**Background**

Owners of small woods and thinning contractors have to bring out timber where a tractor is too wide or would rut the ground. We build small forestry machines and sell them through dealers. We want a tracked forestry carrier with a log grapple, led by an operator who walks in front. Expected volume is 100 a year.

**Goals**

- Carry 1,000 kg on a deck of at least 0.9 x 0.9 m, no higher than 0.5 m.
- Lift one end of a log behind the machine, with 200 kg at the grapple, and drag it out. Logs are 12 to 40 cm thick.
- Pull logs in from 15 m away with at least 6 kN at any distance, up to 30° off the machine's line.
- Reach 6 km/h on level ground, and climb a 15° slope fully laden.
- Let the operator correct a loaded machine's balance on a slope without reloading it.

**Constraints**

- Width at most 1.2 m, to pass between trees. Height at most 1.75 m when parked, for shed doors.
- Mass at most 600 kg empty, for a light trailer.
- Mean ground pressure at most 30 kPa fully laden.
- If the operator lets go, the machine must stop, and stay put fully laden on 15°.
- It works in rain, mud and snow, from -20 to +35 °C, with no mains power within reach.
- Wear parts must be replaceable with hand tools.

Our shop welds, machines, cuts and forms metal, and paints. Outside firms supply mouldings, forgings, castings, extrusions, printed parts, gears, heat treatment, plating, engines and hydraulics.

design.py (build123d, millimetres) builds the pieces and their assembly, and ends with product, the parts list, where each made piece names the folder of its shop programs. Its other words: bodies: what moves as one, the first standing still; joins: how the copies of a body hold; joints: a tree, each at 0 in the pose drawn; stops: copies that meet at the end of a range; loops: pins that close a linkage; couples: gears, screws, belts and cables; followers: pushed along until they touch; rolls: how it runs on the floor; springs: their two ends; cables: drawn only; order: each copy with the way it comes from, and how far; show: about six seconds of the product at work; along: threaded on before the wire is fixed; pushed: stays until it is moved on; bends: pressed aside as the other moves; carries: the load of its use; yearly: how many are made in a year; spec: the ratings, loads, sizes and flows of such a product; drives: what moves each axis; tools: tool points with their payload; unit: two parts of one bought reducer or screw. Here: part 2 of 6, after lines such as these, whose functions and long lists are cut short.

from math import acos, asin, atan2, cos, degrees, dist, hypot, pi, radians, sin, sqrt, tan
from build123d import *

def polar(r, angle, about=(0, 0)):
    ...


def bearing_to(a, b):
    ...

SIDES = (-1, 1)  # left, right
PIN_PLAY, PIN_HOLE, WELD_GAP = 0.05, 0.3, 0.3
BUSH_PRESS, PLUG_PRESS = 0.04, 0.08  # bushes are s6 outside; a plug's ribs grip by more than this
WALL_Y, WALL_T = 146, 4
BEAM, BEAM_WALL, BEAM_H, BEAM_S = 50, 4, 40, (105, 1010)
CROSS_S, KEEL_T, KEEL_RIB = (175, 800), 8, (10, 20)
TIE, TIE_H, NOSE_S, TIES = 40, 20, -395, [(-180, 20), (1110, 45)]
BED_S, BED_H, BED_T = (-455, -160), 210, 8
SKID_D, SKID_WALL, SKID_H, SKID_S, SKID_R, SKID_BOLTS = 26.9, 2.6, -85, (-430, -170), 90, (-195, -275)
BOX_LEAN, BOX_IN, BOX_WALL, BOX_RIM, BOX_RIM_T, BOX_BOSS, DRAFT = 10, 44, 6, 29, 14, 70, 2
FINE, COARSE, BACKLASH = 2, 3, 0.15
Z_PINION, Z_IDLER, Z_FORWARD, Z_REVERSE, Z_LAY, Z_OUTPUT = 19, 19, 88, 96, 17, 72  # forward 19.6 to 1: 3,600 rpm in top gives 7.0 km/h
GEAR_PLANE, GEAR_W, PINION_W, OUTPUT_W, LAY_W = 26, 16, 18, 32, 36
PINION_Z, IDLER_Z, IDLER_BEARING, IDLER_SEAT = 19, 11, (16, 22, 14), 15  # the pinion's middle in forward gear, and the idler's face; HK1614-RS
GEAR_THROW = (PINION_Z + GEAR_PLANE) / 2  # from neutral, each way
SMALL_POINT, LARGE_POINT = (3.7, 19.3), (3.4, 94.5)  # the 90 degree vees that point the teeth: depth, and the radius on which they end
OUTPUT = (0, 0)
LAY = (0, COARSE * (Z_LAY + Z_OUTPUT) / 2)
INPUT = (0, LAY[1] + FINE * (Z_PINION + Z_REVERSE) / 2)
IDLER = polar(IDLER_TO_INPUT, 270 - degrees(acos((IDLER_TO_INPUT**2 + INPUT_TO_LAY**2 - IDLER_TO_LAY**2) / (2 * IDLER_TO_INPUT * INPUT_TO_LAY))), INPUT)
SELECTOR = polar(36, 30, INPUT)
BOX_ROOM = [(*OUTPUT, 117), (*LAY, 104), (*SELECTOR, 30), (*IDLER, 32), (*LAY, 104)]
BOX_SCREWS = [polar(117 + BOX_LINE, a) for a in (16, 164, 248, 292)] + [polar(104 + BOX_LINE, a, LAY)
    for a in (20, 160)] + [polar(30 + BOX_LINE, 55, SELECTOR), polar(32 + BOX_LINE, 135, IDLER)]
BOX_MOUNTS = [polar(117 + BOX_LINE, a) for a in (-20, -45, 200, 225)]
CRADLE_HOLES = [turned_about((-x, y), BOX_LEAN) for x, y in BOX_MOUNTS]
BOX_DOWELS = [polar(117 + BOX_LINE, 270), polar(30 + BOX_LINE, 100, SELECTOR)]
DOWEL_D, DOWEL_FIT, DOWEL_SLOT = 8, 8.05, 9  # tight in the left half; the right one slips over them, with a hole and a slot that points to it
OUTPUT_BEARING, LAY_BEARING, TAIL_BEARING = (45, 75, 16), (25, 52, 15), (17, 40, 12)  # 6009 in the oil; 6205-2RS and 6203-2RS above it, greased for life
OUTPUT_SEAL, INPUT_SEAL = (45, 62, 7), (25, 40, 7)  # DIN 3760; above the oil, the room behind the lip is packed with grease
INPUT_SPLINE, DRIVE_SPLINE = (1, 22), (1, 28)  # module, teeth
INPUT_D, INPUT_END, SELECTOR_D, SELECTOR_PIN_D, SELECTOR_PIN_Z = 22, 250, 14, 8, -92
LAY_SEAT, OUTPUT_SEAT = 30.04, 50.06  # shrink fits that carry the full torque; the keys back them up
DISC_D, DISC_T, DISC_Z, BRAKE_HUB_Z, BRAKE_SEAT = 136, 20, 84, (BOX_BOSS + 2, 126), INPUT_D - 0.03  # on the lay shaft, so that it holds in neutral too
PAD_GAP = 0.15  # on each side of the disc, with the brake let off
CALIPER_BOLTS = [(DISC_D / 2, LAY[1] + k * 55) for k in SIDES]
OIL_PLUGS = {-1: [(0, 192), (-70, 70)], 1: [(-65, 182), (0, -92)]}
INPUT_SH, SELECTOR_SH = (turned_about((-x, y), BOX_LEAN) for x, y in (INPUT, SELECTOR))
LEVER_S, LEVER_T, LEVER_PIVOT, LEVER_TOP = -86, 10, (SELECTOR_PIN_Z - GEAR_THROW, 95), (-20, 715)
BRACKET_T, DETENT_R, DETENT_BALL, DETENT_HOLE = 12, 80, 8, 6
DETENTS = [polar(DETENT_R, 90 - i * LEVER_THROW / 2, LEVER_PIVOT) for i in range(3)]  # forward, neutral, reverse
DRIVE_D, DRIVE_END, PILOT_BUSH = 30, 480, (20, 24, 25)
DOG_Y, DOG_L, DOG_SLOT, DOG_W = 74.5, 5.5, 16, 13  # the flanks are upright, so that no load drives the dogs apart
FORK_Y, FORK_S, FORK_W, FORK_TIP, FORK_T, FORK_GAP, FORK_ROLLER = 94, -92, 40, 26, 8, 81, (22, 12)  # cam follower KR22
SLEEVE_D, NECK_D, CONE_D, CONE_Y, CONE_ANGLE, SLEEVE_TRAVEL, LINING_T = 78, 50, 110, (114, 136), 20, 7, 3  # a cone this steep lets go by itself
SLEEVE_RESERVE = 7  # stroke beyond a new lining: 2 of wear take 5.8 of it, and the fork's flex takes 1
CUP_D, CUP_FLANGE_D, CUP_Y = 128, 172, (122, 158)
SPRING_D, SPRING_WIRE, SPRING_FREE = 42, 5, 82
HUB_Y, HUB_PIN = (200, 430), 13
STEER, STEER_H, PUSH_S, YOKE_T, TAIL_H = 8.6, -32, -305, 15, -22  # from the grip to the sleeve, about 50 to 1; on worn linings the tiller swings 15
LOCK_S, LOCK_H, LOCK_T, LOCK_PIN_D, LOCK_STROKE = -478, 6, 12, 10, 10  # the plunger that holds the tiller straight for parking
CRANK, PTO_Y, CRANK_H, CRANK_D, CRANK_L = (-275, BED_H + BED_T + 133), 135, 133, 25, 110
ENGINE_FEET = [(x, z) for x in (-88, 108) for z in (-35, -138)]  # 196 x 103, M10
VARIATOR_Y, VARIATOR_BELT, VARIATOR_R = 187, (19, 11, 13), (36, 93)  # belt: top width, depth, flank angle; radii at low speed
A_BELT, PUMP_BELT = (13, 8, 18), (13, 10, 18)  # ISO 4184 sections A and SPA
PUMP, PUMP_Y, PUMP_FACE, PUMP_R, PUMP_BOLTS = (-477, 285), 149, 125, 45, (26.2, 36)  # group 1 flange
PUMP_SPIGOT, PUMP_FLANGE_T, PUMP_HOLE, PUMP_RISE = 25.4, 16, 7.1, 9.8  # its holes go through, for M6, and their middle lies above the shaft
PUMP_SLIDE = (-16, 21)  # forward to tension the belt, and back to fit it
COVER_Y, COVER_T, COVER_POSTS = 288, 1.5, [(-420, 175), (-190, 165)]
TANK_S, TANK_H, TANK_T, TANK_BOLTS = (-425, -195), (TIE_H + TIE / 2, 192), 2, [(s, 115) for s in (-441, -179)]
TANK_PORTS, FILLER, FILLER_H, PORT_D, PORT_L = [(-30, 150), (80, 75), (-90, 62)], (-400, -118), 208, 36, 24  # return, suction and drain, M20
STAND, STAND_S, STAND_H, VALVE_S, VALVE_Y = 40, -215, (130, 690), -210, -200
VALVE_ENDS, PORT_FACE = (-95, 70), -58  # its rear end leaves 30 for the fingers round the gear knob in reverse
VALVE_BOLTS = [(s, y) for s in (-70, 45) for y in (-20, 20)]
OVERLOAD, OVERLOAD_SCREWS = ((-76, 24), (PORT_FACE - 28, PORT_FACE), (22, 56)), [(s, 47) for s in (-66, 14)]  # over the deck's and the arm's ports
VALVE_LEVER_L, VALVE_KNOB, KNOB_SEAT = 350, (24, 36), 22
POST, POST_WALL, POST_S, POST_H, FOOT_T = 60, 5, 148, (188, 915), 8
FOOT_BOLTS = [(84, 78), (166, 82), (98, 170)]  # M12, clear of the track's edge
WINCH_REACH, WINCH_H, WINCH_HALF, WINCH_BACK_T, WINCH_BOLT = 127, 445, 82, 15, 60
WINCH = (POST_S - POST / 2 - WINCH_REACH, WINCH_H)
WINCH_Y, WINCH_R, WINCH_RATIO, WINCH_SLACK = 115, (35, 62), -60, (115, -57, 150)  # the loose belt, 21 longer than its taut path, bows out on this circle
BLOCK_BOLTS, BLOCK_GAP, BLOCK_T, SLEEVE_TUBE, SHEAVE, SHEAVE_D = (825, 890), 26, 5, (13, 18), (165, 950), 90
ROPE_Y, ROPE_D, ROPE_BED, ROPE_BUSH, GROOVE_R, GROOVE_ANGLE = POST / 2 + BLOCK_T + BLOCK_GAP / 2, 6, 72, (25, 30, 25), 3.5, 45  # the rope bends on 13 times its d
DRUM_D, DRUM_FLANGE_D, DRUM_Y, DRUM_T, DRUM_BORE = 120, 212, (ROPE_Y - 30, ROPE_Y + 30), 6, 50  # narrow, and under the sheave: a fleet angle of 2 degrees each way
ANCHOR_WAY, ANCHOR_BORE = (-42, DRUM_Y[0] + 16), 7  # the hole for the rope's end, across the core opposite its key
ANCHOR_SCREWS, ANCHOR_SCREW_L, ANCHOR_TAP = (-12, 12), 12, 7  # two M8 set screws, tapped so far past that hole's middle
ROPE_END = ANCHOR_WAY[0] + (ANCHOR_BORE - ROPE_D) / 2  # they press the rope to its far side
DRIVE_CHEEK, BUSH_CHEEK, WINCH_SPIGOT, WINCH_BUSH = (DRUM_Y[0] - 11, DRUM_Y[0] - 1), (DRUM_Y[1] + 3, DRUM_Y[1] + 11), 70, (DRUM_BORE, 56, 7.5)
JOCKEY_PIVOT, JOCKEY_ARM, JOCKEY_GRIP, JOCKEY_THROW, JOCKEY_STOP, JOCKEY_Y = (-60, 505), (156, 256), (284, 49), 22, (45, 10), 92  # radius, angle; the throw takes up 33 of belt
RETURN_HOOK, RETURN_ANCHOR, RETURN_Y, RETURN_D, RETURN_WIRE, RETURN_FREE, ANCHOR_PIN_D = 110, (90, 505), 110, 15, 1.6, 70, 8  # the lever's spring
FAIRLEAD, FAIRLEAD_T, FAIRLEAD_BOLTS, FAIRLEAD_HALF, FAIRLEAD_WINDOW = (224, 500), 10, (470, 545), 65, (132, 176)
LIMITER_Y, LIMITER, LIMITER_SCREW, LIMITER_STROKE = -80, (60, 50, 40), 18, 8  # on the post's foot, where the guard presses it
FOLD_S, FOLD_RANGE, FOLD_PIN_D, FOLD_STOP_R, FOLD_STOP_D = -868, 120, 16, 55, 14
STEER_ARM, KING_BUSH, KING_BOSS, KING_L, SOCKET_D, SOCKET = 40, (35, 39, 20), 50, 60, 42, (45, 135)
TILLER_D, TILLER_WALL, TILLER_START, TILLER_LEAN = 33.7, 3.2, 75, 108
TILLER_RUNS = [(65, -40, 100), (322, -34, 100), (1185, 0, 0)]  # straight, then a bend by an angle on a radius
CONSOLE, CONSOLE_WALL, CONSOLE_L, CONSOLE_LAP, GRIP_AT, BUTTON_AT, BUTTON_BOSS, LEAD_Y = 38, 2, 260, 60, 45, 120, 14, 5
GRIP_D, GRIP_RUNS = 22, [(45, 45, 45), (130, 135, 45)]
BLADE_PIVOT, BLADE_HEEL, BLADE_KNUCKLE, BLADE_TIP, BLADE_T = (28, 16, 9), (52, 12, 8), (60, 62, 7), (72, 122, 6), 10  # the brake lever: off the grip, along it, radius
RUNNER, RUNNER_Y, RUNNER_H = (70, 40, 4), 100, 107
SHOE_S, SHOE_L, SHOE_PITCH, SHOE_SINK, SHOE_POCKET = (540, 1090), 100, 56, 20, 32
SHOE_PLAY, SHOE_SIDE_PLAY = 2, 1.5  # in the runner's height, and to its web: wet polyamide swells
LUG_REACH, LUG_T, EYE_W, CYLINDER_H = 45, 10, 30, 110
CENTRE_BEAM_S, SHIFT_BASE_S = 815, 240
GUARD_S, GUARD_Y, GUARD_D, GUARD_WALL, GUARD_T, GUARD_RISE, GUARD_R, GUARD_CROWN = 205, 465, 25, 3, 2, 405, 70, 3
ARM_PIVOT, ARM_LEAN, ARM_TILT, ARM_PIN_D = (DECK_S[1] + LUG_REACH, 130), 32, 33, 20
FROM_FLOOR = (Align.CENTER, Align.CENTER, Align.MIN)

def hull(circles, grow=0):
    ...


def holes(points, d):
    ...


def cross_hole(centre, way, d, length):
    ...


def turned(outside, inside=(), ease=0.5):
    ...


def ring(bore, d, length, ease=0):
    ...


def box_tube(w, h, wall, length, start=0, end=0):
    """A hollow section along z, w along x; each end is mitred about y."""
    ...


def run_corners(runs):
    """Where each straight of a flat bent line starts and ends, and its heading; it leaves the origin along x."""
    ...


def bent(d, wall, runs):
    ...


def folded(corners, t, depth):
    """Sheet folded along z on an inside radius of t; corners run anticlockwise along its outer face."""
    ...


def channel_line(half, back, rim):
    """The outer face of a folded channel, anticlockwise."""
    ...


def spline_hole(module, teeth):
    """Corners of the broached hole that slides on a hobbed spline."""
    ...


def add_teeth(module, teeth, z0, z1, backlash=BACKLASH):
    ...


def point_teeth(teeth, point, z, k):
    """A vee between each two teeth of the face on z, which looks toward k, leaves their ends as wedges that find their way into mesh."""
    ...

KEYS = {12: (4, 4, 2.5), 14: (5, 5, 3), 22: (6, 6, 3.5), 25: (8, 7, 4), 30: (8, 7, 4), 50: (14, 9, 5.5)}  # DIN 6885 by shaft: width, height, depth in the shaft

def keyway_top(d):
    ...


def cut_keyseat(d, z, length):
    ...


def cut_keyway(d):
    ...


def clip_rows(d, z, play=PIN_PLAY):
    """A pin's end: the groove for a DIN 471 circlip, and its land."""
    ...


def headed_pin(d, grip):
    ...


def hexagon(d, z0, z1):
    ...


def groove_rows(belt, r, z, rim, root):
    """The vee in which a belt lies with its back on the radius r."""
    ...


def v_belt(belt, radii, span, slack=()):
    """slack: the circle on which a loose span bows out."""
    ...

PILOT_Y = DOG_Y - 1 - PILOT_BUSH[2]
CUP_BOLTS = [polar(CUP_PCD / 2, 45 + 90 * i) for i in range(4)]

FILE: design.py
PUMP_HOLES = [(a * PUMP_BOLTS[0], PUMP_RISE + b * PUMP_BOLTS[1]) for a in SIDES for b in SIDES]


def make_pump_plate():
    base, top, (front, rear) = BED_H + BED_T, PUMP[1] + PUMP_RISE + 52, (PUMP[0] + slide + k * 42 for k, slide in zip(SIDES, PUMP_SLIDE))
    travel = PUMP_SLIDE[1] - PUMP_SLIDE[0]
    with BuildPart() as plate:
        with BuildSketch():
            Polygon((BED_S[0] + 60, base), (rear, top), (front, top), (front, base + 14), (BED_S[0], base), align=None)
            fillet(vertices().group_by(Axis.Y)[-1], 10)
            with Locations(((front + rear) / 2, PUMP[1])):
                SlotOverall(travel + 26, 26, mode=Mode.SUBTRACT)
                with Locations(*PUMP_HOLES):
                    SlotOverall(travel + 6.6, 6.6, mode=Mode.SUBTRACT)
        extrude(amount=6)
    return plate.part


def make_cradle():
    front, rear = TIES[0][0] + TIE / 2, CROSS_S[0] - BEAM / 2
    with BuildPart() as cradle:
        with BuildSketch():
            Polygon((front, TIE_H + TIE / 2), (front, -60), (-75, -148), (75, -148), (rear + 8, -66), (rear + 8, 6), (rear, 6), (rear, BEAM_H + 18), (126, BEAM_H + 18),
                    (126, 0), (-126, 0), (-132, TIE_H + TIE / 2), align=None)
            holes([(0, 0)], 252)
            holes(CRADLE_HOLES, 8)
        extrude(amount=8)
    return cradle.part


def make_fork_bracket():
    with BuildPart() as bracket:
        add(box_tube(FORK_GAP - 1, 40, 3, WALL_Y - FORK_Y + 16))
        cross_hole((0, 0, 16), (1, 0, 0), 12.2, FORK_GAP)
    return bracket.part


def make_shift_lug():
    face = CROSS_S[0] + BEAM / 2
    with BuildPart() as lug:
        with BuildSketch():
            Polygon((face, BEAM_H - 19), (face + 30, BEAM_H - 19), (SHIFT_BASE_S + 24, CYLINDER_H - 10), (SHIFT_BASE_S + 24, CYLINDER_H + 24),
                    (SHIFT_BASE_S - 24, CYLINDER_H + 24), (face, BEAM_H + 40), align=None)
            fillet(vertices().group_by(Axis.Y)[-1], 18)
            holes([(SHIFT_BASE_S, CYLINDER_H)], ARM_PIN_D + PIN_HOLE)
        extrude(amount=LUG_T)
    return lug.part


def make_lever_bracket():
    y, h = LEVER_PIVOT
    with BuildPart() as bracket:
        with BuildSketch():
            Polygon((-WALL_Y, h - 20), (y + 20, h - 20), (y + 20, h + DETENT_R + 18), (y - 20, h + DETENT_R + 18), (-WALL_Y, h + 20), align=None)
            fillet([v for v in vertices() if v.X > -WALL_Y], 12)
            holes([LEVER_PIVOT], 10.2)
            holes(DETENTS[:1], 12)
        extrude(amount=BRACKET_T)
    return bracket.part


SKID_Y = WALL_Y - SKID_D / 2
SKID_RUNS = [(SKID_S[1] - SKID_S[0] - SKID_R, 90, SKID_R), (2 * (SKID_Y - SKID_R), 90, SKID_R), (SKID_S[1] - SKID_S[0] - SKID_R, 0, 0)]


def make_skid_bar():
    with BuildPart() as bar:
        add(bent(SKID_D, SKID_WALL, SKID_RUNS))
        for s in SKID_BOLTS:
            cross_hole((SKID_S[1] - s, SKID_Y, 0), (0, 1, 0), 9, 2 * WALL_Y)
    return bar.part


def make_skid_core():
    """It closes the bar's end, and gives the bolts solid metal to clamp."""
    with BuildPart() as core:
        add(turned([(SKID_D, -3, 0), (SKID_D - 2 * SKID_WALL - 0.2, 0, SKID_S[1] - SKID_BOLTS[1] + 20)]))
        for s in SKID_BOLTS:
            cross_hole((0, 0, SKID_S[1] - s), (0, 1, 0), 9, SKID_D)
    return core.part


def tapped_post(length):
    return turned([(20, 0, length)], [(0, 0, length - 22), (0, length - 22, length - 20, 6.8), (6.8, length - 20, length - 16), (8, length - 16, length)], 0.8)


def make_cover_post():
    return tapped_post(COVER_Y - COVER_T - WALL_Y - WALL_T)


def make_valve_stand():
    return box_tube(STAND, STAND, 3, STAND_H[1] - STAND_H[0])


def make_valve_shelf():
    with BuildPart() as shelf:
        with BuildSketch():
            with Locations((sum(VALVE_ENDS) / 2, 8)):
                RectangleRounded(VALVE_ENDS[1] - VALVE_ENDS[0] - 10, 84, 8)
            holes(VALVE_BOLTS, 9)
        extrude(amount=6)
    return shelf.part


SHOE_W = WALL_Y - RUNNER_Y - RUNNER[2] - SHOE_SIDE_PLAY


def make_slide_shoe():
    with BuildPart() as shoe:
        Box(SHOE_L, RUNNER[0] - 2 * RUNNER[2] - SHOE_PLAY, SHOE_W, align=FROM_FLOOR)
        chamfer(shoe.edges().filter_by(Axis.X).group_by(Axis.Z)[-1], 3)
        with Locations(*[(k * SHOE_PITCH / 2, 0, SHOE_W) for k in SIDES]):
            CounterBoreHole(5.25, SHOE_POCKET / 2, SHOE_SINK)
    return shoe.part


# ---- Gearbox: a sliding pinion drives the lay shaft through an idler (forward) or directly (reverse)
def case_bosses(k):
    """(centre, d) of the bosses on the right (1) or the left (-1) half; the left half is drawn turned over."""
    own = [(INPUT, 68), (IDLER, 34), *[(p, 22) for p in CALIPER_BOLTS]] if k > 0 else [(INPUT, 56), (SELECTOR, 34)]
    return [((k * x, y), d) for (x, y), d in [(OUTPUT, 92), (LAY, 68), *own, *[(p, 26) for p in OIL_PLUGS[k]]]]


def case_bores(k):
    """(centre, rows of (d, from, to)) machined from the joint face."""
    seat = lambda b: (b[1] - 0.02 * (b == OUTPUT_BEARING), BOX_IN, BOX_IN + b[2])
    sealed = lambda b, s: [seat(b), (s[1], BOX_IN + b[2], BOX_IN + b[2] + 1 + s[2]), (s[0] + 4, BOX_IN + b[2] + 1 + s[2], BOX_BOSS)]
    blind = lambda b: [seat(b), (b[1] - 8, BOX_IN + b[2], BOX_IN + b[2] + 2)]
    right = [(LAY, sealed(LAY_BEARING, INPUT_SEAL)), (INPUT, sealed(LAY_BEARING, INPUT_SEAL)), (IDLER, [(IDLER_SEAT, BOX_IN, 63)])]
    left = [(LAY, blind(LAY_BEARING)), (INPUT, blind(TAIL_BEARING)), (SELECTOR, [(SELECTOR_D, BOX_IN, BOX_BOSS)])]
    return [((k * x, y), rows) for (x, y), rows in [(OUTPUT, sealed(OUTPUT_BEARING, OUTPUT_SEAL)), *(right if k > 0 else left)]]


CALIPER_TAP = 16  # blind, so that no oil follows the screws


def case_room(k):
    return [(k * x, y, r) for x, y, r in BOX_ROOM][::k]


def case_hollow(k, stock=0):
    with BuildPart() as room:
        extrude(Pos(0, 0, -stock) * hull(case_room(k), stock * tan(radians(DRAFT))), amount=BOX_IN + stock, dir=(0, 0, 1), taper=DRAFT)
        fillet(room.edges().group_by(Axis.Z)[-1], 4)
    return room.part


def case_block(k, stock=0):
    """The outside of a half, joint face down; stock lies on the joint face and the bosses."""
    lean, top = tan(radians(DRAFT)), BOX_IN + BOX_WALL
    with BuildPart() as half:
        extrude(hull(case_room(k), BOX_WALL + 0.5), amount=top, dir=(0, 0, 1), taper=DRAFT)
        fillet(half.edges().group_by(Axis.Z)[-1], 8)
        extrude(Pos(0, 0, -stock) * hull(case_room(k), BOX_RIM + stock * lean), amount=BOX_RIM_T + stock, dir=(0, 0, 1), taper=DRAFT)
        for centre, d in case_bosses(k):
            with Locations((*centre, BOX_IN + 1)):
                Cone(d / 2 + (BOX_BOSS - BOX_IN - 1) * lean, d / 2 - stock * lean, BOX_BOSS - BOX_IN - 1 + stock, align=FROM_FLOOR)
        fillet([edge for face in half.faces().filter_by(Plane.XY) if 0 < face.center().Z < BOX_BOSS for wire in face.inner_wires() for edge in wire.edges()], 3)
    return half.part


def dowel_slot():
    with BuildSketch() as slot:
        with Locations(BOX_DOWELS[1]):
            SlotOverall(DOWEL_SLOT, DOWEL_FIT, rotation=bearing_to(*BOX_DOWELS))
    return slot.sketch


def case_half(k):
    over = lambda points: [(k * x, y, BOX_RIM_T) for x, y in points]
    with BuildPart() as half:
        add(case_block(k))
        add(case_hollow(k), mode=Mode.SUBTRACT)
        for (x, y), rows in case_bores(k):
            for d, z0, z1 in rows:
                with Locations((x, y, z0)):
                    Cylinder(d / 2, z1 - z0, align=FROM_FLOOR, mode=Mode.SUBTRACT)
        for points, d in ((BOX_SCREWS, 9 if k > 0 else 8), (BOX_MOUNTS, 9), (BOX_DOWELS[:1], DOWEL_FIT) if k > 0 else (BOX_DOWELS, DOWEL_D)):
            with Locations(*over(points)):
                Hole(d / 2, BOX_RIM_T)
        if k > 0:
            extrude(dowel_slot(), amount=BOX_RIM_T, mode=Mode.SUBTRACT)
        own = [(CALIPER_BOLTS, 8, CALIPER_TAP), (CALIPER_BOLTS, 6.8, CALIPER_TAP + 4)] if k > 0 else [([SELECTOR], 22, 5)]
        for points, d, depth in [(OIL_PLUGS[k], 12, BOX_BOSS - BOX_IN), *own]:
            with Locations(*[(k * x, y, BOX_BOSS - depth) for x, y in points]):
                Cylinder(d / 2, depth, align=FROM_FLOOR, mode=Mode.SUBTRACT)
    return half.part


def make_right_case():
    return case_half(1)


def make_left_case():
    return case_half(-1)


def keyed_wheel(module, teeth, width, bore, hub, windows):
    with BuildPart() as room:
        Cylinder(bore / 2, 4 * width)
        with Locations((keyway_top(bore) / 2, 0, 0)):
            Box(keyway_top(bore), KEYS[bore][0] + 0.04, 4 * width)
        with PolarLocations(windows[0], 6, 30):
            Cylinder(windows[1] / 2, 4 * width)
    with BuildPart() as gear:
        add_teeth(module, teeth, 0, width)
        if hub:
            add(turned([(hub[0], width / 2, hub[1])]))
        add(room.part, mode=Mode.SUBTRACT)
    return gear.part


LAY_HUB, LAY_WINDOWS, OUTPUT_WINDOWS = (50, 24), (54, 40), (66, 48)


def make_forward_wheel():
    return keyed_wheel(FINE, Z_FORWARD, GEAR_W, 30, LAY_HUB, LAY_WINDOWS)


def make_reverse_wheel():
    with BuildPart() as gear:
        add(keyed_wheel(FINE, Z_REVERSE, GEAR_W, 30, LAY_HUB, LAY_WINDOWS))
        point_teeth(Z_REVERSE, LARGE_POINT, 0, -1)
    return gear.part


def make_output_wheel():
    return keyed_wheel(COARSE, Z_OUTPUT, OUTPUT_W, 50, None, OUTPUT_WINDOWS)


def make_sliding_pinion(stock=0):
    """Its faces run between the selector's flanges; stock lies on both for grinding."""
    with BuildPart() as pinion:
        add_teeth(FINE, Z_PINION, -stock, PINION_W + stock)
        with BuildSketch(Plane.XY.offset(-stock)):
            Polygon(*spline_hole(*INPUT_SPLINE), align=None)
        extrude(amount=PINION_W + 2 * stock, mode=Mode.SUBTRACT)
        for z, k in ((0, -1), (PINION_W, 1)):
            point_teeth(Z_PINION, SMALL_POINT, z, k)
    return pinion.part


IDLER_L, IDLER_TEETH_W = BOX_IN - IDLER_Z - 0.3, GEAR_PLANE + GEAR_W / 2 - IDLER_Z


def make_idler_gear():
    """It runs above the oil, on two sealed and greased needle bearings."""
    with BuildPart() as gear:
        add(turned([(30, 0, IDLER_L)], ease=0))
        add_teeth(FINE, Z_IDLER, 0, IDLER_TEETH_W)
        Hole(IDLER_BEARING[1] / 2, 2 * IDLER_L)
        point_teeth(Z_IDLER, SMALL_POINT, 0, -1)
    return gear.part


IDLER_PIN = [(IDLER_BEARING[0] - 0.01, -0.2, IDLER_L + 0.3), (IDLER_SEAT + 0.05, IDLER_L + 0.3, IDLER_L + 18.3)]  # the needles' race, and the press fit


def make_idler_pin():
    return turned([(28, -4.2, -0.2), *IDLER_PIN], ease=0.3)


INPUT_SPLINE_Z, INPUT_KEYS, INPUT_KEY_L = (-BOX_IN, PINION_Z + PINION_W / 2), (128, 190), 50
PULLEY_SHOULDER = 100


def make_input_shaft():
    start, end = INPUT_SPLINE_Z
    with BuildPart() as shaft:
        add(turned([(17.01, start - TAIL_BEARING[2], start), (19.4, start, BOX_IN - 2), (30, BOX_IN - 2, BOX_IN), (25.01, BOX_IN, BOX_BOSS + 2),
                    (25.01, BOX_BOSS + 2, BOX_BOSS + 4, 24.6), (24.6, BOX_BOSS + 4, PULLEY_SHOULDER),
                    (INPUT_D - 0.02, PULLEY_SHOULDER, INPUT_END)],
                   [(0, start - TAIL_BEARING[2], INPUT_END - 33), (0, INPUT_END - 33, INPUT_END - 30.5, 8.5), (8.5, INPUT_END - 30.5, INPUT_END - 25),
                    (10, INPUT_END - 25, INPUT_END)]))
        add_teeth(*INPUT_SPLINE, start, end, 0.05)
        for z in INPUT_KEYS:
            cut_keyseat(INPUT_D, z, INPUT_KEY_L)
    return shaft.part


LAY_KEY = (31, 20)


def make_lay_shaft():
    """Its right end leaves the case and carries the brake."""
    start, end = BRAKE_HUB_Z
    with BuildPart() as shaft:
        add(turned([(25.01, -BOX_IN - LAY_BEARING[2], -BOX_IN), (LAY_SEAT, -BOX_IN, BOX_IN), (25.01, BOX_IN, start), (BRAKE_SEAT, start, end + 0.1),
                    *clip_rows(INPUT_D, end + 0.1, INPUT_D - BRAKE_SEAT)]))
        add_teeth(COARSE, Z_LAY, -LAY_W / 2, LAY_W / 2)
        for k in SIDES:
            cut_keyseat(30, k * LAY_KEY[0], LAY_KEY[1])
        cut_keyseat(INPUT_D, (start + end) / 2, INPUT_KEY_L)
    return shaft.part


def make_output_shaft():
    """Its ends are the driving dogs of both steering clutches."""
    end = DOG_Y + DOG_L
    with BuildPart() as shaft:
        add(turned([(45.01, -end, -BOX_IN), (OUTPUT_SEAT, -BOX_IN, OUTPUT_W / 2), (54, OUTPUT_W / 2, BOX_IN), (45.01, BOX_IN, end)],
                   [(PILOT_BUSH[1], -end, -PILOT_Y), (20, -PILOT_Y, PILOT_Y), (PILOT_BUSH[1], PILOT_Y, end)]))
        cut_keyseat(50, 0, 28)
        with BuildSketch(Plane.XZ, Plane.YZ):
            with Locations(*[Rot(0, 0, 90 - 90 * k) * Pos(0, DOG_Y) for k in SIDES]):
                Rectangle(DOG_SLOT, DOG_L, align=(Align.CENTER, Align.MIN))
        extrude(amount=25, both=True, mode=Mode.SUBTRACT)
    return shaft.part


def make_selector():
    """A bobbin whose flanges take the pinion's rim between them."""
    near, far = PINION_Z - PINION_W / 2 - 0.3, PINION_Z + PINION_W / 2 + 0.3
    stop = 2 * GEAR_THROW - BOX_IN
    with BuildPart() as rod:
        add(turned([(SELECTOR_D - PIN_PLAY, SELECTOR_PIN_Z - 12, stop), (20, stop, near - 5), (46, near - 5, near), (20, near, far), (46, far, far + 5),
                    (20, far + 5, BOX_IN)]))
        cross_hole((0, 0, SELECTOR_PIN_Z), (1, 0, 0), SELECTOR_PIN_D, SELECTOR_D)
    return rod.part


def make_gear_lever():
    pin = (SELECTOR_PIN_Z, SELECTOR_SH[1])
    way = bearing_to(LEVER_PIVOT, pin)
    neck = polar(60, way, pin)
    with BuildPart() as lever:
        with BuildSketch():
            add(hull([(*LEVER_PIVOT, 17), (*neck, 14)]))
            add(hull([(*neck, 14), (*LEVER_TOP, 8)]))
            add(hull([(*LEVER_PIVOT, 15), (*DETENTS[2], 11), (*polar(-24, way, pin), 13), (*DETENTS[0], 11)]))
            holes([LEVER_PIVOT], 10.2)
            holes(DETENTS, DETENT_HOLE)
            with Locations(polar(-1, way, pin)):
                SlotOverall(16, SELECTOR_PIN_D + 0.2, rotation=way, mode=Mode.SUBTRACT)
        extrude(amount=LEVER_T)
    return lever.part


def make_gear_knob(squeeze=0.1):
    with BuildPart() as knob:
        with Locations((*LEVER_TOP, LEVER_T / 2)):
            Sphere(19)
        blade = make_gear_lever().faces().sort_by(Axis.Z)[0]
        extrude(Pos(0, 0, squeeze / 2) * blade, amount=LEVER_T - squeeze, dir=(0, 0, 1), mode=Mode.SUBTRACT)
    return knob.part


DETENT_SEAT = sqrt(DETENT_BALL**2 - DETENT_HOLE**2) / 2 + 0.02


def make_detent_body():
    """A ball plunger, M12 x 22; z = 0 is the lever's face."""
    return turned([(12, 0.2, 22.2)], [(DETENT_BALL + 0.1, 0.2, 10), (0, 10, 22.2)], 0)


def make_detent_ball():
    with BuildPart() as ball:
        with Locations((0, 0, DETENT_SEAT)):
            Sphere(DETENT_BALL / 2)
    return ball.part


def make_breather():
    with BuildPart() as plug:
        add(turned([(12, -14, 0)], ease=0))
        hexagon(12, 0, 6)
        add(turned([(15, 6, 14)]))
    return plug.part


def make_brake_disc():
    """Bare grey iron, 2.3 kg. It stops and parks the machine, and a laden stop warms it by 5 K; the engine holds it back on a descent."""
    start, end = BRAKE_HUB_Z
    with BuildPart() as disc:
        add(turned([(42, start, DISC_Z), (DISC_D, DISC_Z, DISC_Z + DISC_T), (42, DISC_Z + DISC_T, end)], [(INPUT_D, start, end)], 1))
        cut_keyway(INPUT_D)
    return disc.part


def make_caliper():
    """It floats on its bracket. The disc springs in its pot apply it; the cable on its lever lets it off, and a screw in the pot takes up wear."""
    x, y = CALIPER_BOLTS[0][0], LAY[1]
    with BuildPart() as caliper:
        with BuildSketch(Plane.XY.offset(BOX_BOSS)):
            with Locations((x, y)):
                SlotOverall(134, 24, rotation=90)
            holes(CALIPER_BOLTS, 9)
        extrude(amount=8)
        with BuildSketch(Plane.XY.offset(BOX_BOSS + 1)):
            with Locations((x + 1, y)):
                RectangleRounded(50, 56, 12)
        extrude(amount=46)
        with Locations((x + 12, y + 14, BOX_BOSS + 49)):
            Box(14, 60, 4)
        with Locations((x - 4, y, BOX_BOSS + 47)):
            Cylinder(19, 22, align=FROM_FLOOR)
        with Locations((*LAY, DISC_Z + DISC_T / 2)):
            Cylinder(DISC_D / 2 + 2, DISC_T + 2 * PAD_GAP, mode=Mode.SUBTRACT)
    return caliper.part


# ---- Steering clutches and linkage
def cone_d(y, shift=0):
    return CONE_D - 2 * (y - CONE_Y[0] - shift) * tan(radians(CONE_ANGLE))


SLEEVE_COLLAR = FORK_Y + FORK_ROLLER[0] / 2 + 0.2


def make_clutch_sleeve():
    """Dogs at one end, a brake cone at the other; it slides on the drive shaft's spline, which is packed with moly paste."""
    tip, root = DOG_Y + 0.5, DOG_Y + DOG_L
    with BuildPart() as sleeve:
        add(turned([(45, tip, root), (NECK_D, root, SLEEVE_COLLAR), (SLEEVE_D, SLEEVE_COLLAR, CONE_Y[0]), (CONE_D, *CONE_Y, cone_d(CONE_Y[1]))],
                   [(32, tip, root), (DRIVE_SPLINE[0] * (DRIVE_SPLINE[1] - 1.8), root, CONE_Y[1])]))
        with BuildSketch(Plane.XY.offset(tip)):
            with GridLocations(DOG_W + 20, DOG_W + 20, 2, 2):
                Rectangle(20, 20)
        extrude(amount=root - tip, mode=Mode.SUBTRACT)
        with BuildSketch(Plane.XY.offset(root)):
            Polygon(*spline_hole(*DRIVE_SPLINE), align=None)
        extrude(amount=CONE_Y[1] - root, mode=Mode.SUBTRACT)
    return sleeve.part


LINING_Y = (CUP_Y[0] + 2, WALL_Y + 1)


def lining_rows(grow):
    return [(cone_d(LINING_Y[0], SLEEVE_TRAVEL) + grow, *LINING_Y, cone_d(LINING_Y[1], SLEEVE_TRAVEL) + grow)]


def make_brake_lining():
    return turned(lining_rows(2 * LINING_T), lining_rows(0), 0)


def make_brake_cup():
    """It is bored deeper than its lining, for the sleeve to follow the wear."""
    seat, floor = lining_rows(2 * LINING_T + 0.1)[0], CONE_Y[1] + SLEEVE_TRAVEL + SLEEVE_RESERVE + 1
    with BuildPart() as cup:
        add(turned([(CUP_D, CUP_Y[0], WALL_Y + WALL_T), (CUP_FLANGE_D, WALL_Y + WALL_T, CUP_Y[1])],
                   [(seat[0] + 2, CUP_Y[0], seat[1], seat[0]), seat, (seat[3], seat[2], floor), (SPRING_D + 4, floor, CUP_Y[1])]))
        with Locations(*CUP_BOLTS):
            Hole(4.5, 2 * CUP_Y[1])
    return cup.part


def make_clutch_spring():
    return ring(SPRING_D - 2 * SPRING_WIRE, SPRING_D, HUB_Y[0] - CONE_Y[1])


FORK_WEB, FORK_WEB_S = 25, -135


def both_edges(half):
    return [(s, -y) for s, y in half] + half[::-1]


def make_fork_prong():
    with BuildPart() as prong:
        with BuildSketch():
            Polygon(*both_edges([(FORK_WEB_S - FORK_WEB / 2, FORK_W / 2), (FORK_S, FORK_W / 2), (-30, FORK_TIP / 2), (14, FORK_TIP / 2)]), align=None)
            fillet(vertices().group_by(Axis.X)[-1], 11)
            holes([(0, 0)], 10.2)
            holes([(FORK_S, 0)], 12.2)
        extrude(amount=FORK_T)
    return prong.part


def make_fork_web():
    return box_tube(FORK_WEB, FORK_W, 3, FORK_GAP)


def make_fork_tail():
    with BuildPart() as tail:
        with BuildSketch():
            Polygon(*both_edges([(PUSH_S - 10, FORK_TIP / 2), (PUSH_S + 20, FORK_TIP / 2), (FORK_WEB_S - FORK_WEB / 2, FORK_W / 2)]), align=None)
            fillet(vertices().group_by(Axis.X)[0], 2)
        extrude(amount=10)
    return tail.part


def make_fork_pivot():
    return headed_pin(12, FORK_GAP + 2 * FORK_T)


def make_fork_pin():
    """The stud of a KR22, M10 x 1; z = 0 is the face that bears on the prong."""
    return turned([(10, -23, 0), (15, 0, 0.5), (11, 0.5, FORK_ROLLER[1] + 0.7), (15, FORK_ROLLER[1] + 0.7, FORK_ROLLER[1] + 1.2)], ease=0)


def make_fork_roller():
    d, w = FORK_ROLLER
    return turned([(d, 0.6, 0.6 + w)], [(11.1, 0.6, 0.6 + w)], 0.3)


PUSH_Y, HOOK_GAP, YOKE_S = FORK_Y + FORK_TIP / 2 + 0.1, 8, NOSE_S + KING_BOSS / 2


def make_steering_yoke():
    """Each hook pulls one fork's tail inward and lets the other go."""
    inner, outer = PUSH_Y + HOOK_GAP, WALL_Y - (PUSH_S + 12 - NOSE_S) * sin(radians(STEER + 1))
    half = [(YOKE_S, 24), (YOKE_S + 8, outer + 6), (PUSH_S - 8, outer), (PUSH_S + 12, outer), (PUSH_S + 12, inner), (YOKE_S + 30, inner)]
    with BuildPart() as yoke:
        with BuildSketch():
            Polygon(*both_edges(half), align=None)
        extrude(amount=YOKE_T)
        for k in SIDES:
            cross_hole((PUSH_S, k * (inner + outer) / 2, YOKE_T / 2), (0, 1, 0), 8, outer - inner)
    return yoke.part


ARM_NOSE = FOLD_S - 24


def make_steering_arm():
    with BuildPart() as arm:
        add(box_tube(STEER_ARM, STEER_ARM, 4, NOSE_S - KING_BOSS / 2 - ARM_NOSE))
        cross_hole((0, 0, FOLD_S - ARM_NOSE), (0, 1, 0), 24.3, STEER_ARM)
        cross_hole((STEER_ARM / 2, 0, LOCK_S - ARM_NOSE), (1, 0, 0), LOCK_PIN_D + 0.5, STEER_ARM / 2)
    return arm.part


def make_king_boss():
    with BuildPart() as boss:
        Box(KING_BOSS, KING_BOSS, KING_L, align=FROM_FLOOR)
        Hole(KING_BUSH[1] / 2)
    return boss.part


LOCK_REACH = LOCK_H + LOCK_T - STEER_H - STEER_ARM / 2 - 3


def make_lock_body():
    """An index plunger, M20 x 1.5; z = 0 is the lug's top."""
    with BuildPart() as body:
        add(turned([(20, -LOCK_REACH, 0)], ease=0))
        with BuildSketch():
            RegularPolygon(11, 6, major_radius=False)
        extrude(amount=10)
        Hole(LOCK_PIN_D / 2 + 0.05)
    return body.part


def make_lock_pin():
    knob = 10 + LOCK_STROKE
    return turned([(LOCK_PIN_D, -LOCK_REACH, knob), (22, knob, knob + 14), (33, knob + 14, knob + 24)])


# ---- Tiller
def make_fold_boss():
    return ring(FOLD_PIN_D + 0.1, 24, SOCKET_D - 0.6)


FOLD_STOP = degrees(asin((STEER_ARM + FOLD_STOP_D) / 2 / FOLD_STOP_R))
FOLD_STOPS = [polar(FOLD_STOP_R, a) for a in (FOLD_STOP, -FOLD_STOP - FOLD_RANGE)]


def make_tiller_cheek():
    with BuildPart() as cheek:
        with BuildSketch():
            add(hull([(*FOLD_STOPS[0], 15), (*polar(SOCKET[1] - 22, TILLER_LEAN), 12), (*FOLD_STOPS[1], 15), (0, 0, 24)]))
            holes([(0, 0)], FOLD_PIN_D + PIN_HOLE)
            holes(FOLD_STOPS, FOLD_STOP_D + WELD_GAP)
        extrude(amount=6)
    return cheek.part


def make_fold_stop():
    return turned([(FOLD_STOP_D, 0, SOCKET_D + 18)], ease=0)


def make_tiller_socket():
    return ring(SOCKET_D - 8, SOCKET_D, SOCKET[1] - SOCKET[0])


def make_fold_pin():
    return headed_pin(FOLD_PIN_D, SOCKET_D + 12)


def make_tiller_tube():
    return bent(TILLER_D, TILLER_WALL, TILLER_RUNS)


def make_console():
    with BuildPart() as console:
        add(box_tube(CONSOLE, CONSOLE, CONSOLE_WALL, CONSOLE_L))
        cross_hole((0, -CONSOLE / 2, BUTTON_AT), (0, 1, 0), 22.3, 8)
    return console.part


GRIP_BACK = run_corners(GRIP_RUNS + [(1, 0, 0)])[-1][0]
GRIP_LOOP = GRIP_RUNS + [(GRIP_BACK[0], 0, 0)]


def make_grip_loop():
    return bent(GRIP_D, 1.5, GRIP_LOOP)


def make_button_boss():
    return ring(22, 30, BUTTON_BOSS, 0.5)


def make_stop_button():
    """It comes with its lead potted in, and screws in from outside."""
    return turned([(18, -44, -BUTTON_BOSS), (22, -BUTTON_BOSS, 0), (34, 0, 8), (16, 8, 14), (32, 14, 24, 28)], ease=0)


LEVER_SCREWS = [(0, k * 17, 12) for k in SIDES]


def clamp_half(k, hole):
    """Half of a clamp for a 22 mm handlebar, which lies along z."""
    with BuildPart() as half:
        with BuildSketch():
            Circle(16)
            RectangleRounded(22, 46, 3)
            holes([(0, 0)], GRIP_D)
            split(bisect_by=Plane((k * 0.75, 0, 0), z_dir=(k, 0, 0)))
        extrude(amount=24)
        for p in LEVER_SCREWS:
            cross_hole(p, (1, 0, 0), hole, 24)
    return half.part


def make_brake_perch():
    """The blade's heel rests on the wall that takes the cable's sheath."""
    wall = BLADE_HEEL[1] - BLADE_HEEL[2]
    with BuildPart() as perch:
        add(clamp_half(1, 5))
        with BuildSketch(Plane.XZ):
            Polygon((14, 0), (60, 0), (60, wall), (36, 24), (14, 24), align=None)
        extrude(amount=BLADE_T / 2 + 4, both=True)
        add(block((BLADE_PIVOT[0] - BLADE_PIVOT[2] - 1, 60), (-BLADE_T / 2 - 0.2, BLADE_T / 2 + 0.2), (wall, 24)), mode=Mode.SUBTRACT)
        cross_hole((BLADE_PIVOT[0], 0, BLADE_PIVOT[1]), (0, 1, 0), 6.1, BLADE_T + 8)
    return perch.part


def make_brake_lever():
    """Held against the grip, it lets the brake off: 56 at its tip draw 12 of cable, with about 40 N."""
    with BuildPart() as lever:
        with BuildSketch(Plane.XZ):
            add(hull([BLADE_PIVOT, BLADE_HEEL, BLADE_KNUCKLE]))
            add(hull([BLADE_KNUCKLE, BLADE_TIP]))
        extrude(amount=BLADE_T / 2, both=True)
        with Locations(Plane((BLADE_PIVOT[0], 0, BLADE_PIVOT[1]), z_dir=(0, 1, 0))):
            Cylinder(3, BLADE_T + 8)
    return lever.part

def make_throttle_lever():
    blade = [(36, 12, 8), (70, 22, 3), (105, 45, 3)]
    with BuildPart() as lever:
        add(clamp_half(1, 5))
        with BuildSketch(Plane.XZ.offset(-6)):
            Polygon((14, 0), (48, 0), (48, 24), (14, 24), align=None)
            for a, b in zip(blade, blade[1:]):
                add(hull([a, b]))
        extrude(amount=12)
    return lever.part


# ---- Engine, 270 cm3, in its own frame: x forward, y up, z out of the power take-off face
def block(x, y, z, r=0):
    with BuildPart() as part:
        with Locations([(sum(x) / 2, sum(y) / 2, sum(z) / 2)]):
            Box(x[1] - x[0], y[1] - y[0], z[1] - z[0])
        if r:
            fillet(part.edges(), r)
    return part.part


BORE_AXIS = Plane((0, 0, -90), x_dir=(0, 0, 1), z_dir=(*polar(1, 25), 0))


def make_engine():
    with BuildPart() as engine:
        add(turned([(236, -165, -30), (236, -30, -8, 200), (80, -8, 0)], [(0, -165, -120), (30.2, -120, 0)], 0))
        add(block((-110, 130), (-CRANK_H, -108), (-160, -18)))
        add(block((-80, 95), (-108, -40), (-155, -35)))
        add(block((-90, 40), (60, 150), (-150, -40)))
        for start, length, w, r in [(90, 140, 96, 30), *[(122 + 13 * i, 4, 134, 22) for i in range(8)], (226, 26, 124, 18), (252, 22, 92, 24)]:
            with BuildSketch(BORE_AXIS.offset(start)):
                RectangleRounded(w, w, r)
            extrude(amount=length)
        add(block((165, 205), (120, 180), (-60, -26)))
        add(block((150, 195), (95, 175), (-190, -135)))
        with Locations(*[(*polar(92, 20 + 60 * i), -8) for i in range(6)]):
            Cylinder(7, 10)
        for x, z in ENGINE_FEET:
            cross_hole((x, -CRANK_H, z), (0, 1, 0), 10, 44)
    return engine.part


def make_fan_housing():
    with BuildPart() as housing:
        add(turned([(170, -282, -276, 186), (186, -276, -240, 196), (232, -240, -228, 256), (256, -228, -165)], ease=0))
        with BuildSketch(Plane.XY.offset(-282)):
            with PolarLocations(60, 18):
                SlotOverall(34, 7)
        extrude(amount=5, mode=Mode.SUBTRACT)
        add(block((-10, 10), (85, 125), (-272, -252)))
        add(block((-42, 42), (118, 138), (-273, -251), 8))
    return housing.part


def make_fuel_tank():
    with BuildPart() as tank:
        add(block((-160, 80), (150, 272), (-250, 10), 28))
        with Locations(Plane((-40, 272, -120), z_dir=(0, 1, 0))):
            Cylinder(36, 32)
    return tank.part


def make_muffler():
    with BuildPart() as muffler:
        add(block((95, 262), (180, 285), (-105, 25), 14))
        with Locations(*[(178, 205 + 14 * i, 25) for i in range(5)]):
            Box(120, 5, 6, mode=Mode.SUBTRACT)
        with Locations(Plane((262, 235, -40), z_dir=(1, 0, 0))):
            Cylinder(15, 24)
    return muffler.part


def make_air_cleaner():
    return block((90, 205), (175, 288), (-250, -122), 18)


def make_crankshaft():
    with BuildPart() as crank:
        add(turned([(30, -119.9, 2), (CRANK_D, 2, CRANK_L)], [(0, -119.9, CRANK_L - 28), (10, CRANK_L - 28, CRANK_L)], 0))
        cut_keyseat(CRANK_D, 52, 90)
    return crank.part


def make_driving_pulley():
    """At idle the belt rides on the freewheel in its root, which slips while the engine leads, and grips when the machine overruns it."""
    z = VARIATOR_Y - PTO_Y
    vee = groove_rows(VARIATOR_BELT, VARIATOR_R[0], z, 80, VARIATOR_R[0] - VARIATOR_BELT[1] - 0.1)
    with BuildPart() as pulley:
        add(turned([(46, 26, 27), (70, 27, vee[0][1] - 3, 160), (160, vee[0][1] - 3, vee[0][1]), *vee, (160, vee[2][2], vee[2][2] + 3), (164, vee[2][2] + 3, 108),
                    (164, 108, 126, 100)], [(CRANK_D, 26, CRANK_L + 1), (40, CRANK_L + 1, 126)], 0))
        cut_keyway(CRANK_D)
    return pulley.part


def make_driven_pulley():
    vee = groove_rows(VARIATOR_BELT, VARIATOR_R[1], VARIATOR_Y, 95, 60)
    with BuildPart() as pulley:
        add(turned([(44, 128, 165), (80, 165, vee[0][1] - 3, 190), (190, vee[0][1] - 3, vee[0][1]), *vee, (190, vee[2][2], vee[2][2] + 3), (190, vee[2][2] + 3, 208, 96),
                    (84, 208, 244), (100, 244, INPUT_END + 1)], [(INPUT_D, 128, INPUT_END + 1)], 0))
        cut_keyway(INPUT_D)
    return pulley.part


def make_variator_belt():
    return v_belt(VARIATOR_BELT, VARIATOR_R, dist(CRANK, INPUT_SH))


def make_pump_belt():
    return v_belt(PUMP_BELT, (PUMP_R, PUMP_R), dist(CRANK, PUMP))


def make_winch_belt():
    return v_belt(A_BELT, WINCH_R, dist(INPUT_SH, WINCH), [WINCH_SLACK])


def stub_shaft(z0):
    """A pump's or gearbox's keyed 12 mm stub with its M10 end; the pulley's groove lies on z = 0."""
    with BuildPart() as shaft:
        add(turned([(16, z0, -12), (12, -12, 13.5), (10, 13.5, 29)], ease=0))
        cut_keyseat(12, 0, 18)
    return shaft.part


def make_pump():
    with BuildPart() as pump:
        with BuildSketch():
            with Locations((0, PUMP_RISE)):
                RectangleRounded(72, 90, 9)
            holes(PUMP_HOLES, PUMP_HOLE)
        extrude(amount=-PUMP_FLANGE_T)
        with BuildSketch():
            with Locations((0, PUMP_RISE)):
                Rectangle(72, 90)
            chamfer(vertices(), 30)
        extrude(amount=-88)
        Cylinder(PUMP_SPIGOT / 2, 5, align=FROM_FLOOR)
        with Locations((42, PUMP_RISE, -50)):
            Box(12, 24, 24)
        with Locations((-15, 20, -94)):
            Cylinder(11, 12)
        Cylinder(8.1, 100, mode=Mode.SUBTRACT)
    return pump.part


COVER_LINE = [(66, 142), (66, 290), (20, 355), (-230, 445), (-345, 445), (-552, 335), (-552, 215)]
COVER_KNEE = (-450, COVER_LINE[0][1])
COVER_FLOOR_LINE = [(COVER_LINE[-1][0] + COVER_T, COVER_LINE[-1][1]), COVER_KNEE, (COVER_LINE[0][0] - COVER_T, COVER_KNEE[1])]
COVER_DEPTH, COVER_FLOOR_W = COVER_Y - COVER_T - 140, COVER_Y - COVER_T - WALL_Y - WALL_T - 1


def make_cover_band():
    return folded(COVER_LINE, COVER_T, COVER_DEPTH)


def make_cover_floor():
    """It reaches in to the side plate, and keeps what the track carries, and hands, out of the belts."""
    return folded(COVER_FLOOR_LINE, COVER_T, COVER_FLOOR_W)


def make_cover_face():
    with BuildPart() as face:
        with BuildSketch():
            Polygon(*COVER_LINE, COVER_KNEE, align=None)
            fillet(vertices(), 2 * COVER_T)
            holes(COVER_POSTS, 9)
            with Locations((-160, 290)):
                with GridLocations(70, 20, 2, 4):
                    SlotOverall(55, 6, mode=Mode.SUBTRACT)
        extrude(amount=COVER_T)
    return face.part


SHROUD_LINE, SHROUD_Y = [(96, 350), (96, 480), (50, 526), (-70, 526), (-122, 460), (-122, 412)], (104, 147)


def make_shroud_band():
    """The belt cover's wing over the winch belt and its pulley."""
    return folded(SHROUD_LINE, COVER_T, SHROUD_Y[1] - SHROUD_Y[0])


def make_shroud_face():
    (_, rear, knee, front, *_), end = COVER_LINE, SHROUD_LINE[-1][0]
    foot = knee[1] + (front[1] - knee[1]) * (end - knee[0]) / (front[0] - knee[0])
    with BuildPart() as face:
        with BuildSketch():
            Polygon(rear, (SHROUD_LINE[0][0], rear[1]), *SHROUD_LINE[1:], (end, foot), knee, align=None)
            fillet([v for v in vertices() if v.Y > 400], 2 * COVER_T)
        extrude(amount=COVER_T)
    return face.part


# ---- Hydraulic supply
TROUGH_LINE = [(TANK_S[0], TANK_H[1] - TANK_T), (TANK_S[0], TANK_H[0]), (TANK_S[1], TANK_H[0]), (TANK_S[1], TANK_H[1] - TANK_T)]
LID_LINE = channel_line(WALL_Y, TANK_H[1], TANK_H[0])


def make_tank_trough():
    with BuildPart() as trough:
        add(folded(TROUGH_LINE, TANK_T, 2 * (WALL_Y - TANK_T)))
        fillet(trough.edges().filter_by(Axis.X).group_by(Axis.Y)[-1], TANK_T + 0.2)
        for y, h in TANK_PORTS:
            cross_hole((TANK_S[0], h, -y), (1, 0, 0), 24, 4 * TANK_T)
    return trough.part


def make_tank_lid():
    middle = sum(TANK_S) / 2
    with BuildPart() as lid:
        add(folded(LID_LINE, TANK_T, TANK_S[1] - TANK_S[0] + 58))
        for s, h in TANK_BOLTS:
            cross_hole((0, h, s - middle), (1, 0, 0), 9, 2 * WALL_Y)
        cross_hole((FILLER[1], TANK_H[1], FILLER[0] - middle), (0, 1, 0), PORT_D + WELD_GAP, 4 * TANK_T)
    return lid.part


def make_tank_port():
    return ring(20, PORT_D, PORT_L, 0.8)


def make_filler_cap():
    return turned([(4, -70, -12), (20, -12, 0), (PORT_D, 0, 26), (PORT_D, 26, 30, 28)], ease=0)


def make_drain_plug():
    with BuildPart() as plug:
        add(turned([(20, -14, 0), (25, 0, 4)], ease=0))
        hexagon(12, 4, 12)
    return plug.part


def make_return_filter():
    with BuildPart() as housing:
        add(turned([(20, -14, 0), (27, 0, 30)], ease=0))
        with Locations(Plane((-24, 0, 58), z_dir=(1, 0, 0))):
            add(turned([(84, 0, 44), (78, 44, 140), (78, 140, 148, 60)], ease=0))
        with Locations((0, -46, 58)):
            Box(22, 18, 22)
    return housing.part


def make_suction_union():
    return turned([(20, -14, 0), (30, 0, 14), (24, 14, 40)], ease=0)


SPOOLS = (-50, 0, 50)
TAIL_ENDS = [((s + k * 11, -46, 38), (s + k * 11 + 55, -52, -150)) for s in SPOOLS for k in SIDES]
TAILS = [Plane(a, z_dir=Vector(b) - Vector(a)).location for a, b in TAIL_ENDS]


def make_valve():
    with BuildPart() as valve:
        add(block(VALVE_ENDS, (-35, 35), (0, 78), 6))
        add(block((-78, 76), (PORT_FACE, -30), OVERLOAD[2], 3))
        with Locations(*TAILS):
            Cylinder(6, 30, align=FROM_FLOOR, mode=Mode.SUBTRACT)
        for s in SPOOLS:
            add(block((s - 17, s + 17), (-15, 25), (78, 112), 4))
        with Locations(*[Plane((VALVE_ENDS[0], y, 40), z_dir=(-1, 0, 0)) for y in (-15, 15)]):
            Cylinder(12, 60)
        with Locations(*[(s, y, 0) for s, y in VALVE_BOLTS]):
            Cylinder(4, 36, mode=Mode.SUBTRACT)
        for s in SPOOLS:
            cross_hole((s, 25, 95), (0, 1, 0), 8, 32)
        for s, h in OVERLOAD_SCREWS:
            cross_hole((s, PORT_FACE, h), (0, 1, 0), 6, 32)
    return valve.part


def make_overload_valve():
    """Drillings in its flange, sealed by O-rings, meet both of the arm's ports, the one that runs the deck back, and the return."""
    with BuildPart() as valve:
        add(block(*OVERLOAD, 2))
        for s, h in OVERLOAD_SCREWS:
            cross_hole((s, PORT_FACE, h), (0, 1, 0), 6.6, 60)
    return valve.part


def make_valve_lever():
    with BuildPart() as lever:
        with Locations(Plane.XZ.rotated((0, 0, 180))):
            add(turned([(8, -12, 0), (16, 0, 26), (6, 26, VALVE_LEVER_L)], ease=0))
    return lever.part


def make_valve_knob():
    d, length = VALVE_KNOB
    return turned([(d / 2, 0, length / 2, d), (d, length / 2, length)], [(6 - PLUG_PRESS, 0, KNOB_SEAT), (0, KNOB_SEAT, length)], 1.5)


def make_valve_tail():
    length = dist(*TAIL_ENDS[0])
    return turned([(12, 0, 22), (13, 22, length - 40), (18, length - 40, length)], ease=0)


# ---- Post and winch
LIMITER_SCREWS = [(0, k * LIMITER_SCREW) for k in SIDES]


def make_post_foot():
    with BuildPart() as foot:
        add(box_tube(POST, POST, POST_WALL, 2 * (WALL_Y - FOOT_T)))
        for _, y in LIMITER_SCREWS:
            cross_hole((0, -POST / 2, WALL_Y - FOOT_T + LIMITER_Y + y), (0, 1, 0), 5, 4 * POST_WALL)
    return foot.part


def make_limiter_body():
    length, width, height = LIMITER
    with BuildPart() as body:
        Box(*LIMITER, align=FROM_FLOOR)
        with Locations(*[(*p, height) for p in LIMITER_SCREWS]):
            Hole(2.75)
        cross_hole((length / 2, 0, height / 2), (1, 0, 0), 12.1, length)
    return body.part


def make_limiter_plunger():
    return turned([(12, 4, GUARD_S - GUARD_T / 2 - POST_S)], ease=1.5)


def make_foot_plate():
    front, rear, top = FOOT_BOLTS
    with BuildPart() as plate:
        with BuildSketch():
            add(hull([(*front, 16), (*rear, 16), (POST_S + POST / 2 - 2, POST_H[0] - 2, 6), (*top, 18)]))
            holes(FOOT_BOLTS, 13)
        extrude(amount=FOOT_T)
    return plate.part


def make_post():
    with BuildPart() as post:
        add(box_tube(POST, POST, POST_WALL, POST_H[1] - POST_H[0]))
        for h in BLOCK_BOLTS + FAIRLEAD_BOLTS:
            cross_hole((0, 0, h - POST_H[0]), (0, 1, 0), SLEEVE_TUBE[1] + WELD_GAP, POST)
    return post.part


def make_post_sleeve():
    return ring(*SLEEVE_TUBE, POST)


WINCH_BACK = (-POST / 2, BUSH_CHEEK[1] + 7)


def make_winch_back():
    with BuildPart() as back:
        with BuildSketch():
            RectangleRounded(WINCH_BACK[1] - WINCH_BACK[0], 2 * WINCH_HALF + 12, 5)
        extrude(amount=WINCH_BACK_T)
    return back.part


WINCH_BOLTS = [(a * WINCH_BOLT, b * WINCH_BOLT) for a in SIDES for b in SIDES]


JOCKEY_STOP_AT = polar(*JOCKEY_STOP, JOCKEY_PIVOT)


def winch_cheek(faces, *drilled):
    with BuildPart() as cheek:
        with BuildSketch():
            Polygon(*both_edges([(WINCH_BACK_T - WINCH_REACH, WINCH_HALF), (76, WINCH_HALF)]), align=None)
            fillet(vertices().group_by(Axis.X)[-1], 14)
            for points, d in drilled:
                holes(points, d)
        extrude(amount=faces[1] - faces[0])
    return cheek.part


def make_drive_cheek():
    return winch_cheek(DRIVE_CHEEK, ([(0, 0)], WINCH_SPIGOT + 0.4), (WINCH_BOLTS, 8))


def make_bush_cheek():
    seen = lambda s, h: [(WINCH[0] - s, h - WINCH[1])]
    return winch_cheek(BUSH_CHEEK, ([(0, 0)], WINCH_BUSH[1]), (seen(*JOCKEY_PIVOT), 16 + WELD_GAP), (seen(*JOCKEY_STOP_AT), 10 + WELD_GAP),
                       (seen(*RETURN_ANCHOR), ANCHOR_PIN_D))


WINCH_SEATS = (DRIVE_CHEEK[0] - 72, DRIVE_CHEEK[0] - 32)  # where its input and its output shaft end


def make_winch_gearbox():
    """It lies beyond the drum; its input shaft comes through the hollow output shaft."""
    face, (far, near) = DRIVE_CHEEK[0], WINCH_SEATS
    with BuildPart() as case:
        add(turned([(100, far - 8, far, 124), (124, far, face), (WINCH_SPIGOT, face, DRIVE_CHEEK[1])], [(0, far - 8, far), (16.2, far, near), (60.2, near, DRIVE_CHEEK[1])], 0))
        with BuildSketch(Plane.XY.offset(face)):
            RectangleRounded(146, 146, 13)
            holes([(0, 0)], WINCH_SPIGOT)
            holes(WINCH_BOLTS, 9)
        extrude(amount=-10)
    return case.part


DRUM_KEY_L = 56


def make_winch_shaft():
    start, end = WINCH_SEATS[1] + 0.1, BUSH_CHEEK[1]
    with BuildPart() as shaft:
        add(turned([(60, start, DRUM_Y[0] - 0.3), (DRUM_BORE - 0.03, DRUM_Y[0] - 0.3, end)], [(16.2, start, end)]))
        cut_keyseat(DRUM_BORE, ROPE_Y, DRUM_KEY_L)
    return shaft.part


def make_drum_core():
    """The rope's end lies in a hole across it, under two sunk set screws; three dead turns take nearly all of the pull."""
    (a, b), (x, z) = DRUM_Y, ANCHOR_WAY
    with BuildPart() as core:
        add(turned([(DRUM_D - 8, a, a + DRUM_T + 3), (DRUM_D, a + DRUM_T + 3, b - DRUM_T - 3), (DRUM_D - 8, b - DRUM_T - 3, b)], [(DRUM_BORE, a, b)]))
        cut_keyway(DRUM_BORE)
        cross_hole((x, 0, z), (0, 1, 0), ANCHOR_BORE, DRUM_D)
        with Locations(*[Plane((-DRUM_D / 2, y, z), z_dir=(1, 0, 0)) for y in ANCHOR_SCREWS]):
            Cylinder(4, DRUM_D / 2 + x + ANCHOR_TAP, align=FROM_FLOOR, mode=Mode.SUBTRACT)
            Cylinder(3.4, DRUM_D / 2 + x + ANCHOR_TAP + 3.5, align=FROM_FLOOR, mode=Mode.SUBTRACT)
    return core.part


def make_drum_flange():
    with BuildPart() as flange:
        with BuildSketch():
            Circle(DRUM_FLANGE_D / 2)
            holes([(0, 0)], DRUM_D - 8 + WELD_GAP)
        extrude(amount=DRUM_T)
    return flange.part


def make_wound_rope():
    """Six layers of seven turns, and the end that is clamped in the core."""
    with BuildPart() as rope:
        add(turned([(DRUM_D + 12 * ROPE_D, DRUM_Y[0] + 3 + DRUM_T, DRUM_Y[1] - 3 - DRUM_T)], [(DRUM_D, DRUM_Y[0] + 3 + DRUM_T, DRUM_Y[1] - 3 - DRUM_T)], 0))
        with Locations(Plane((ROPE_END, DRUM_D / 4, ANCHOR_WAY[1]), z_dir=(0, -1, 0))):
            Cylinder(ROPE_D / 2, 3 * DRUM_D / 4, align=FROM_FLOOR)
    return rope.part


JOCKEY_WHEEL, JOCKEY_HANDLE, JOCKEY_HOOK = polar(*JOCKEY_ARM), polar(*JOCKEY_GRIP), polar(RETURN_HOOK, JOCKEY_GRIP[1])


def make_jockey_lever():
    """Pulled forward, it presses its wheel on the belt's slack span; let go, it springs back and the load brake holds."""
    radius, angle = JOCKEY_STOP
    with BuildPart() as lever:
        with BuildSketch():
            add(hull([(0, 0, 20), (*JOCKEY_WHEEL, 17)]))
            add(hull([(0, 0, 20), (*JOCKEY_HANDLE, 13)]))
            add(hull([(0, 0, 20), (*polar(radius, angle - JOCKEY_THROW), 15), (*polar(radius + 10, angle + 15), 15)]))
            holes([(0, 0)], 16.2)
            holes([JOCKEY_WHEEL], 14 + WELD_GAP)
            holes([JOCKEY_HOOK], ANCHOR_PIN_D)
            with BuildLine(mode=Mode.PRIVATE) as slot:
                CenterArc((0, 0), radius, angle - JOCKEY_THROW, JOCKEY_THROW)
            SlotArc(slot.wire(), 10.1, mode=Mode.SUBTRACT)
        extrude(amount=10)
    return lever.part


STUD_SEAT, STUD_REACH = BUSH_CHEEK[0] - BUSH_CHEEK[1], JOCKEY_Y - BUSH_CHEEK[1]


def make_jockey_pivot():
    return turned([(16, STUD_SEAT, 0), (26, 0, STUD_REACH - 0.1), (16 - PIN_PLAY, STUD_REACH - 0.1, STUD_REACH + 10.2), *clip_rows(16, STUD_REACH + 10.2)])


def make_jockey_stop():
    return turned([(10, STUD_SEAT, STUD_REACH + 10)])


RETURN_ENDS = [polar(RETURN_HOOK, JOCKEY_GRIP[1], JOCKEY_PIVOT), RETURN_ANCHOR]
RETURN_L = dist(*RETURN_ENDS) - ANCHOR_PIN_D


def make_return_spring():
    """15 N at the grip, and 30 at full throw. Its hooks lie in the pins' necks; they are not drawn."""
    return ring(RETURN_D - 2 * RETURN_WIRE, RETURN_D, RETURN_L)


def make_anchor_pin():
    d = ANCHOR_PIN_D + BUSH_PRESS
    return turned([(d, -30, -1), (d - 2.4, -1, 1), (d, 1, 10)], ease=0)


JOCKEY_SEAT = WINCH_Y - TAIL_BEARING[2] / 2 - JOCKEY_Y
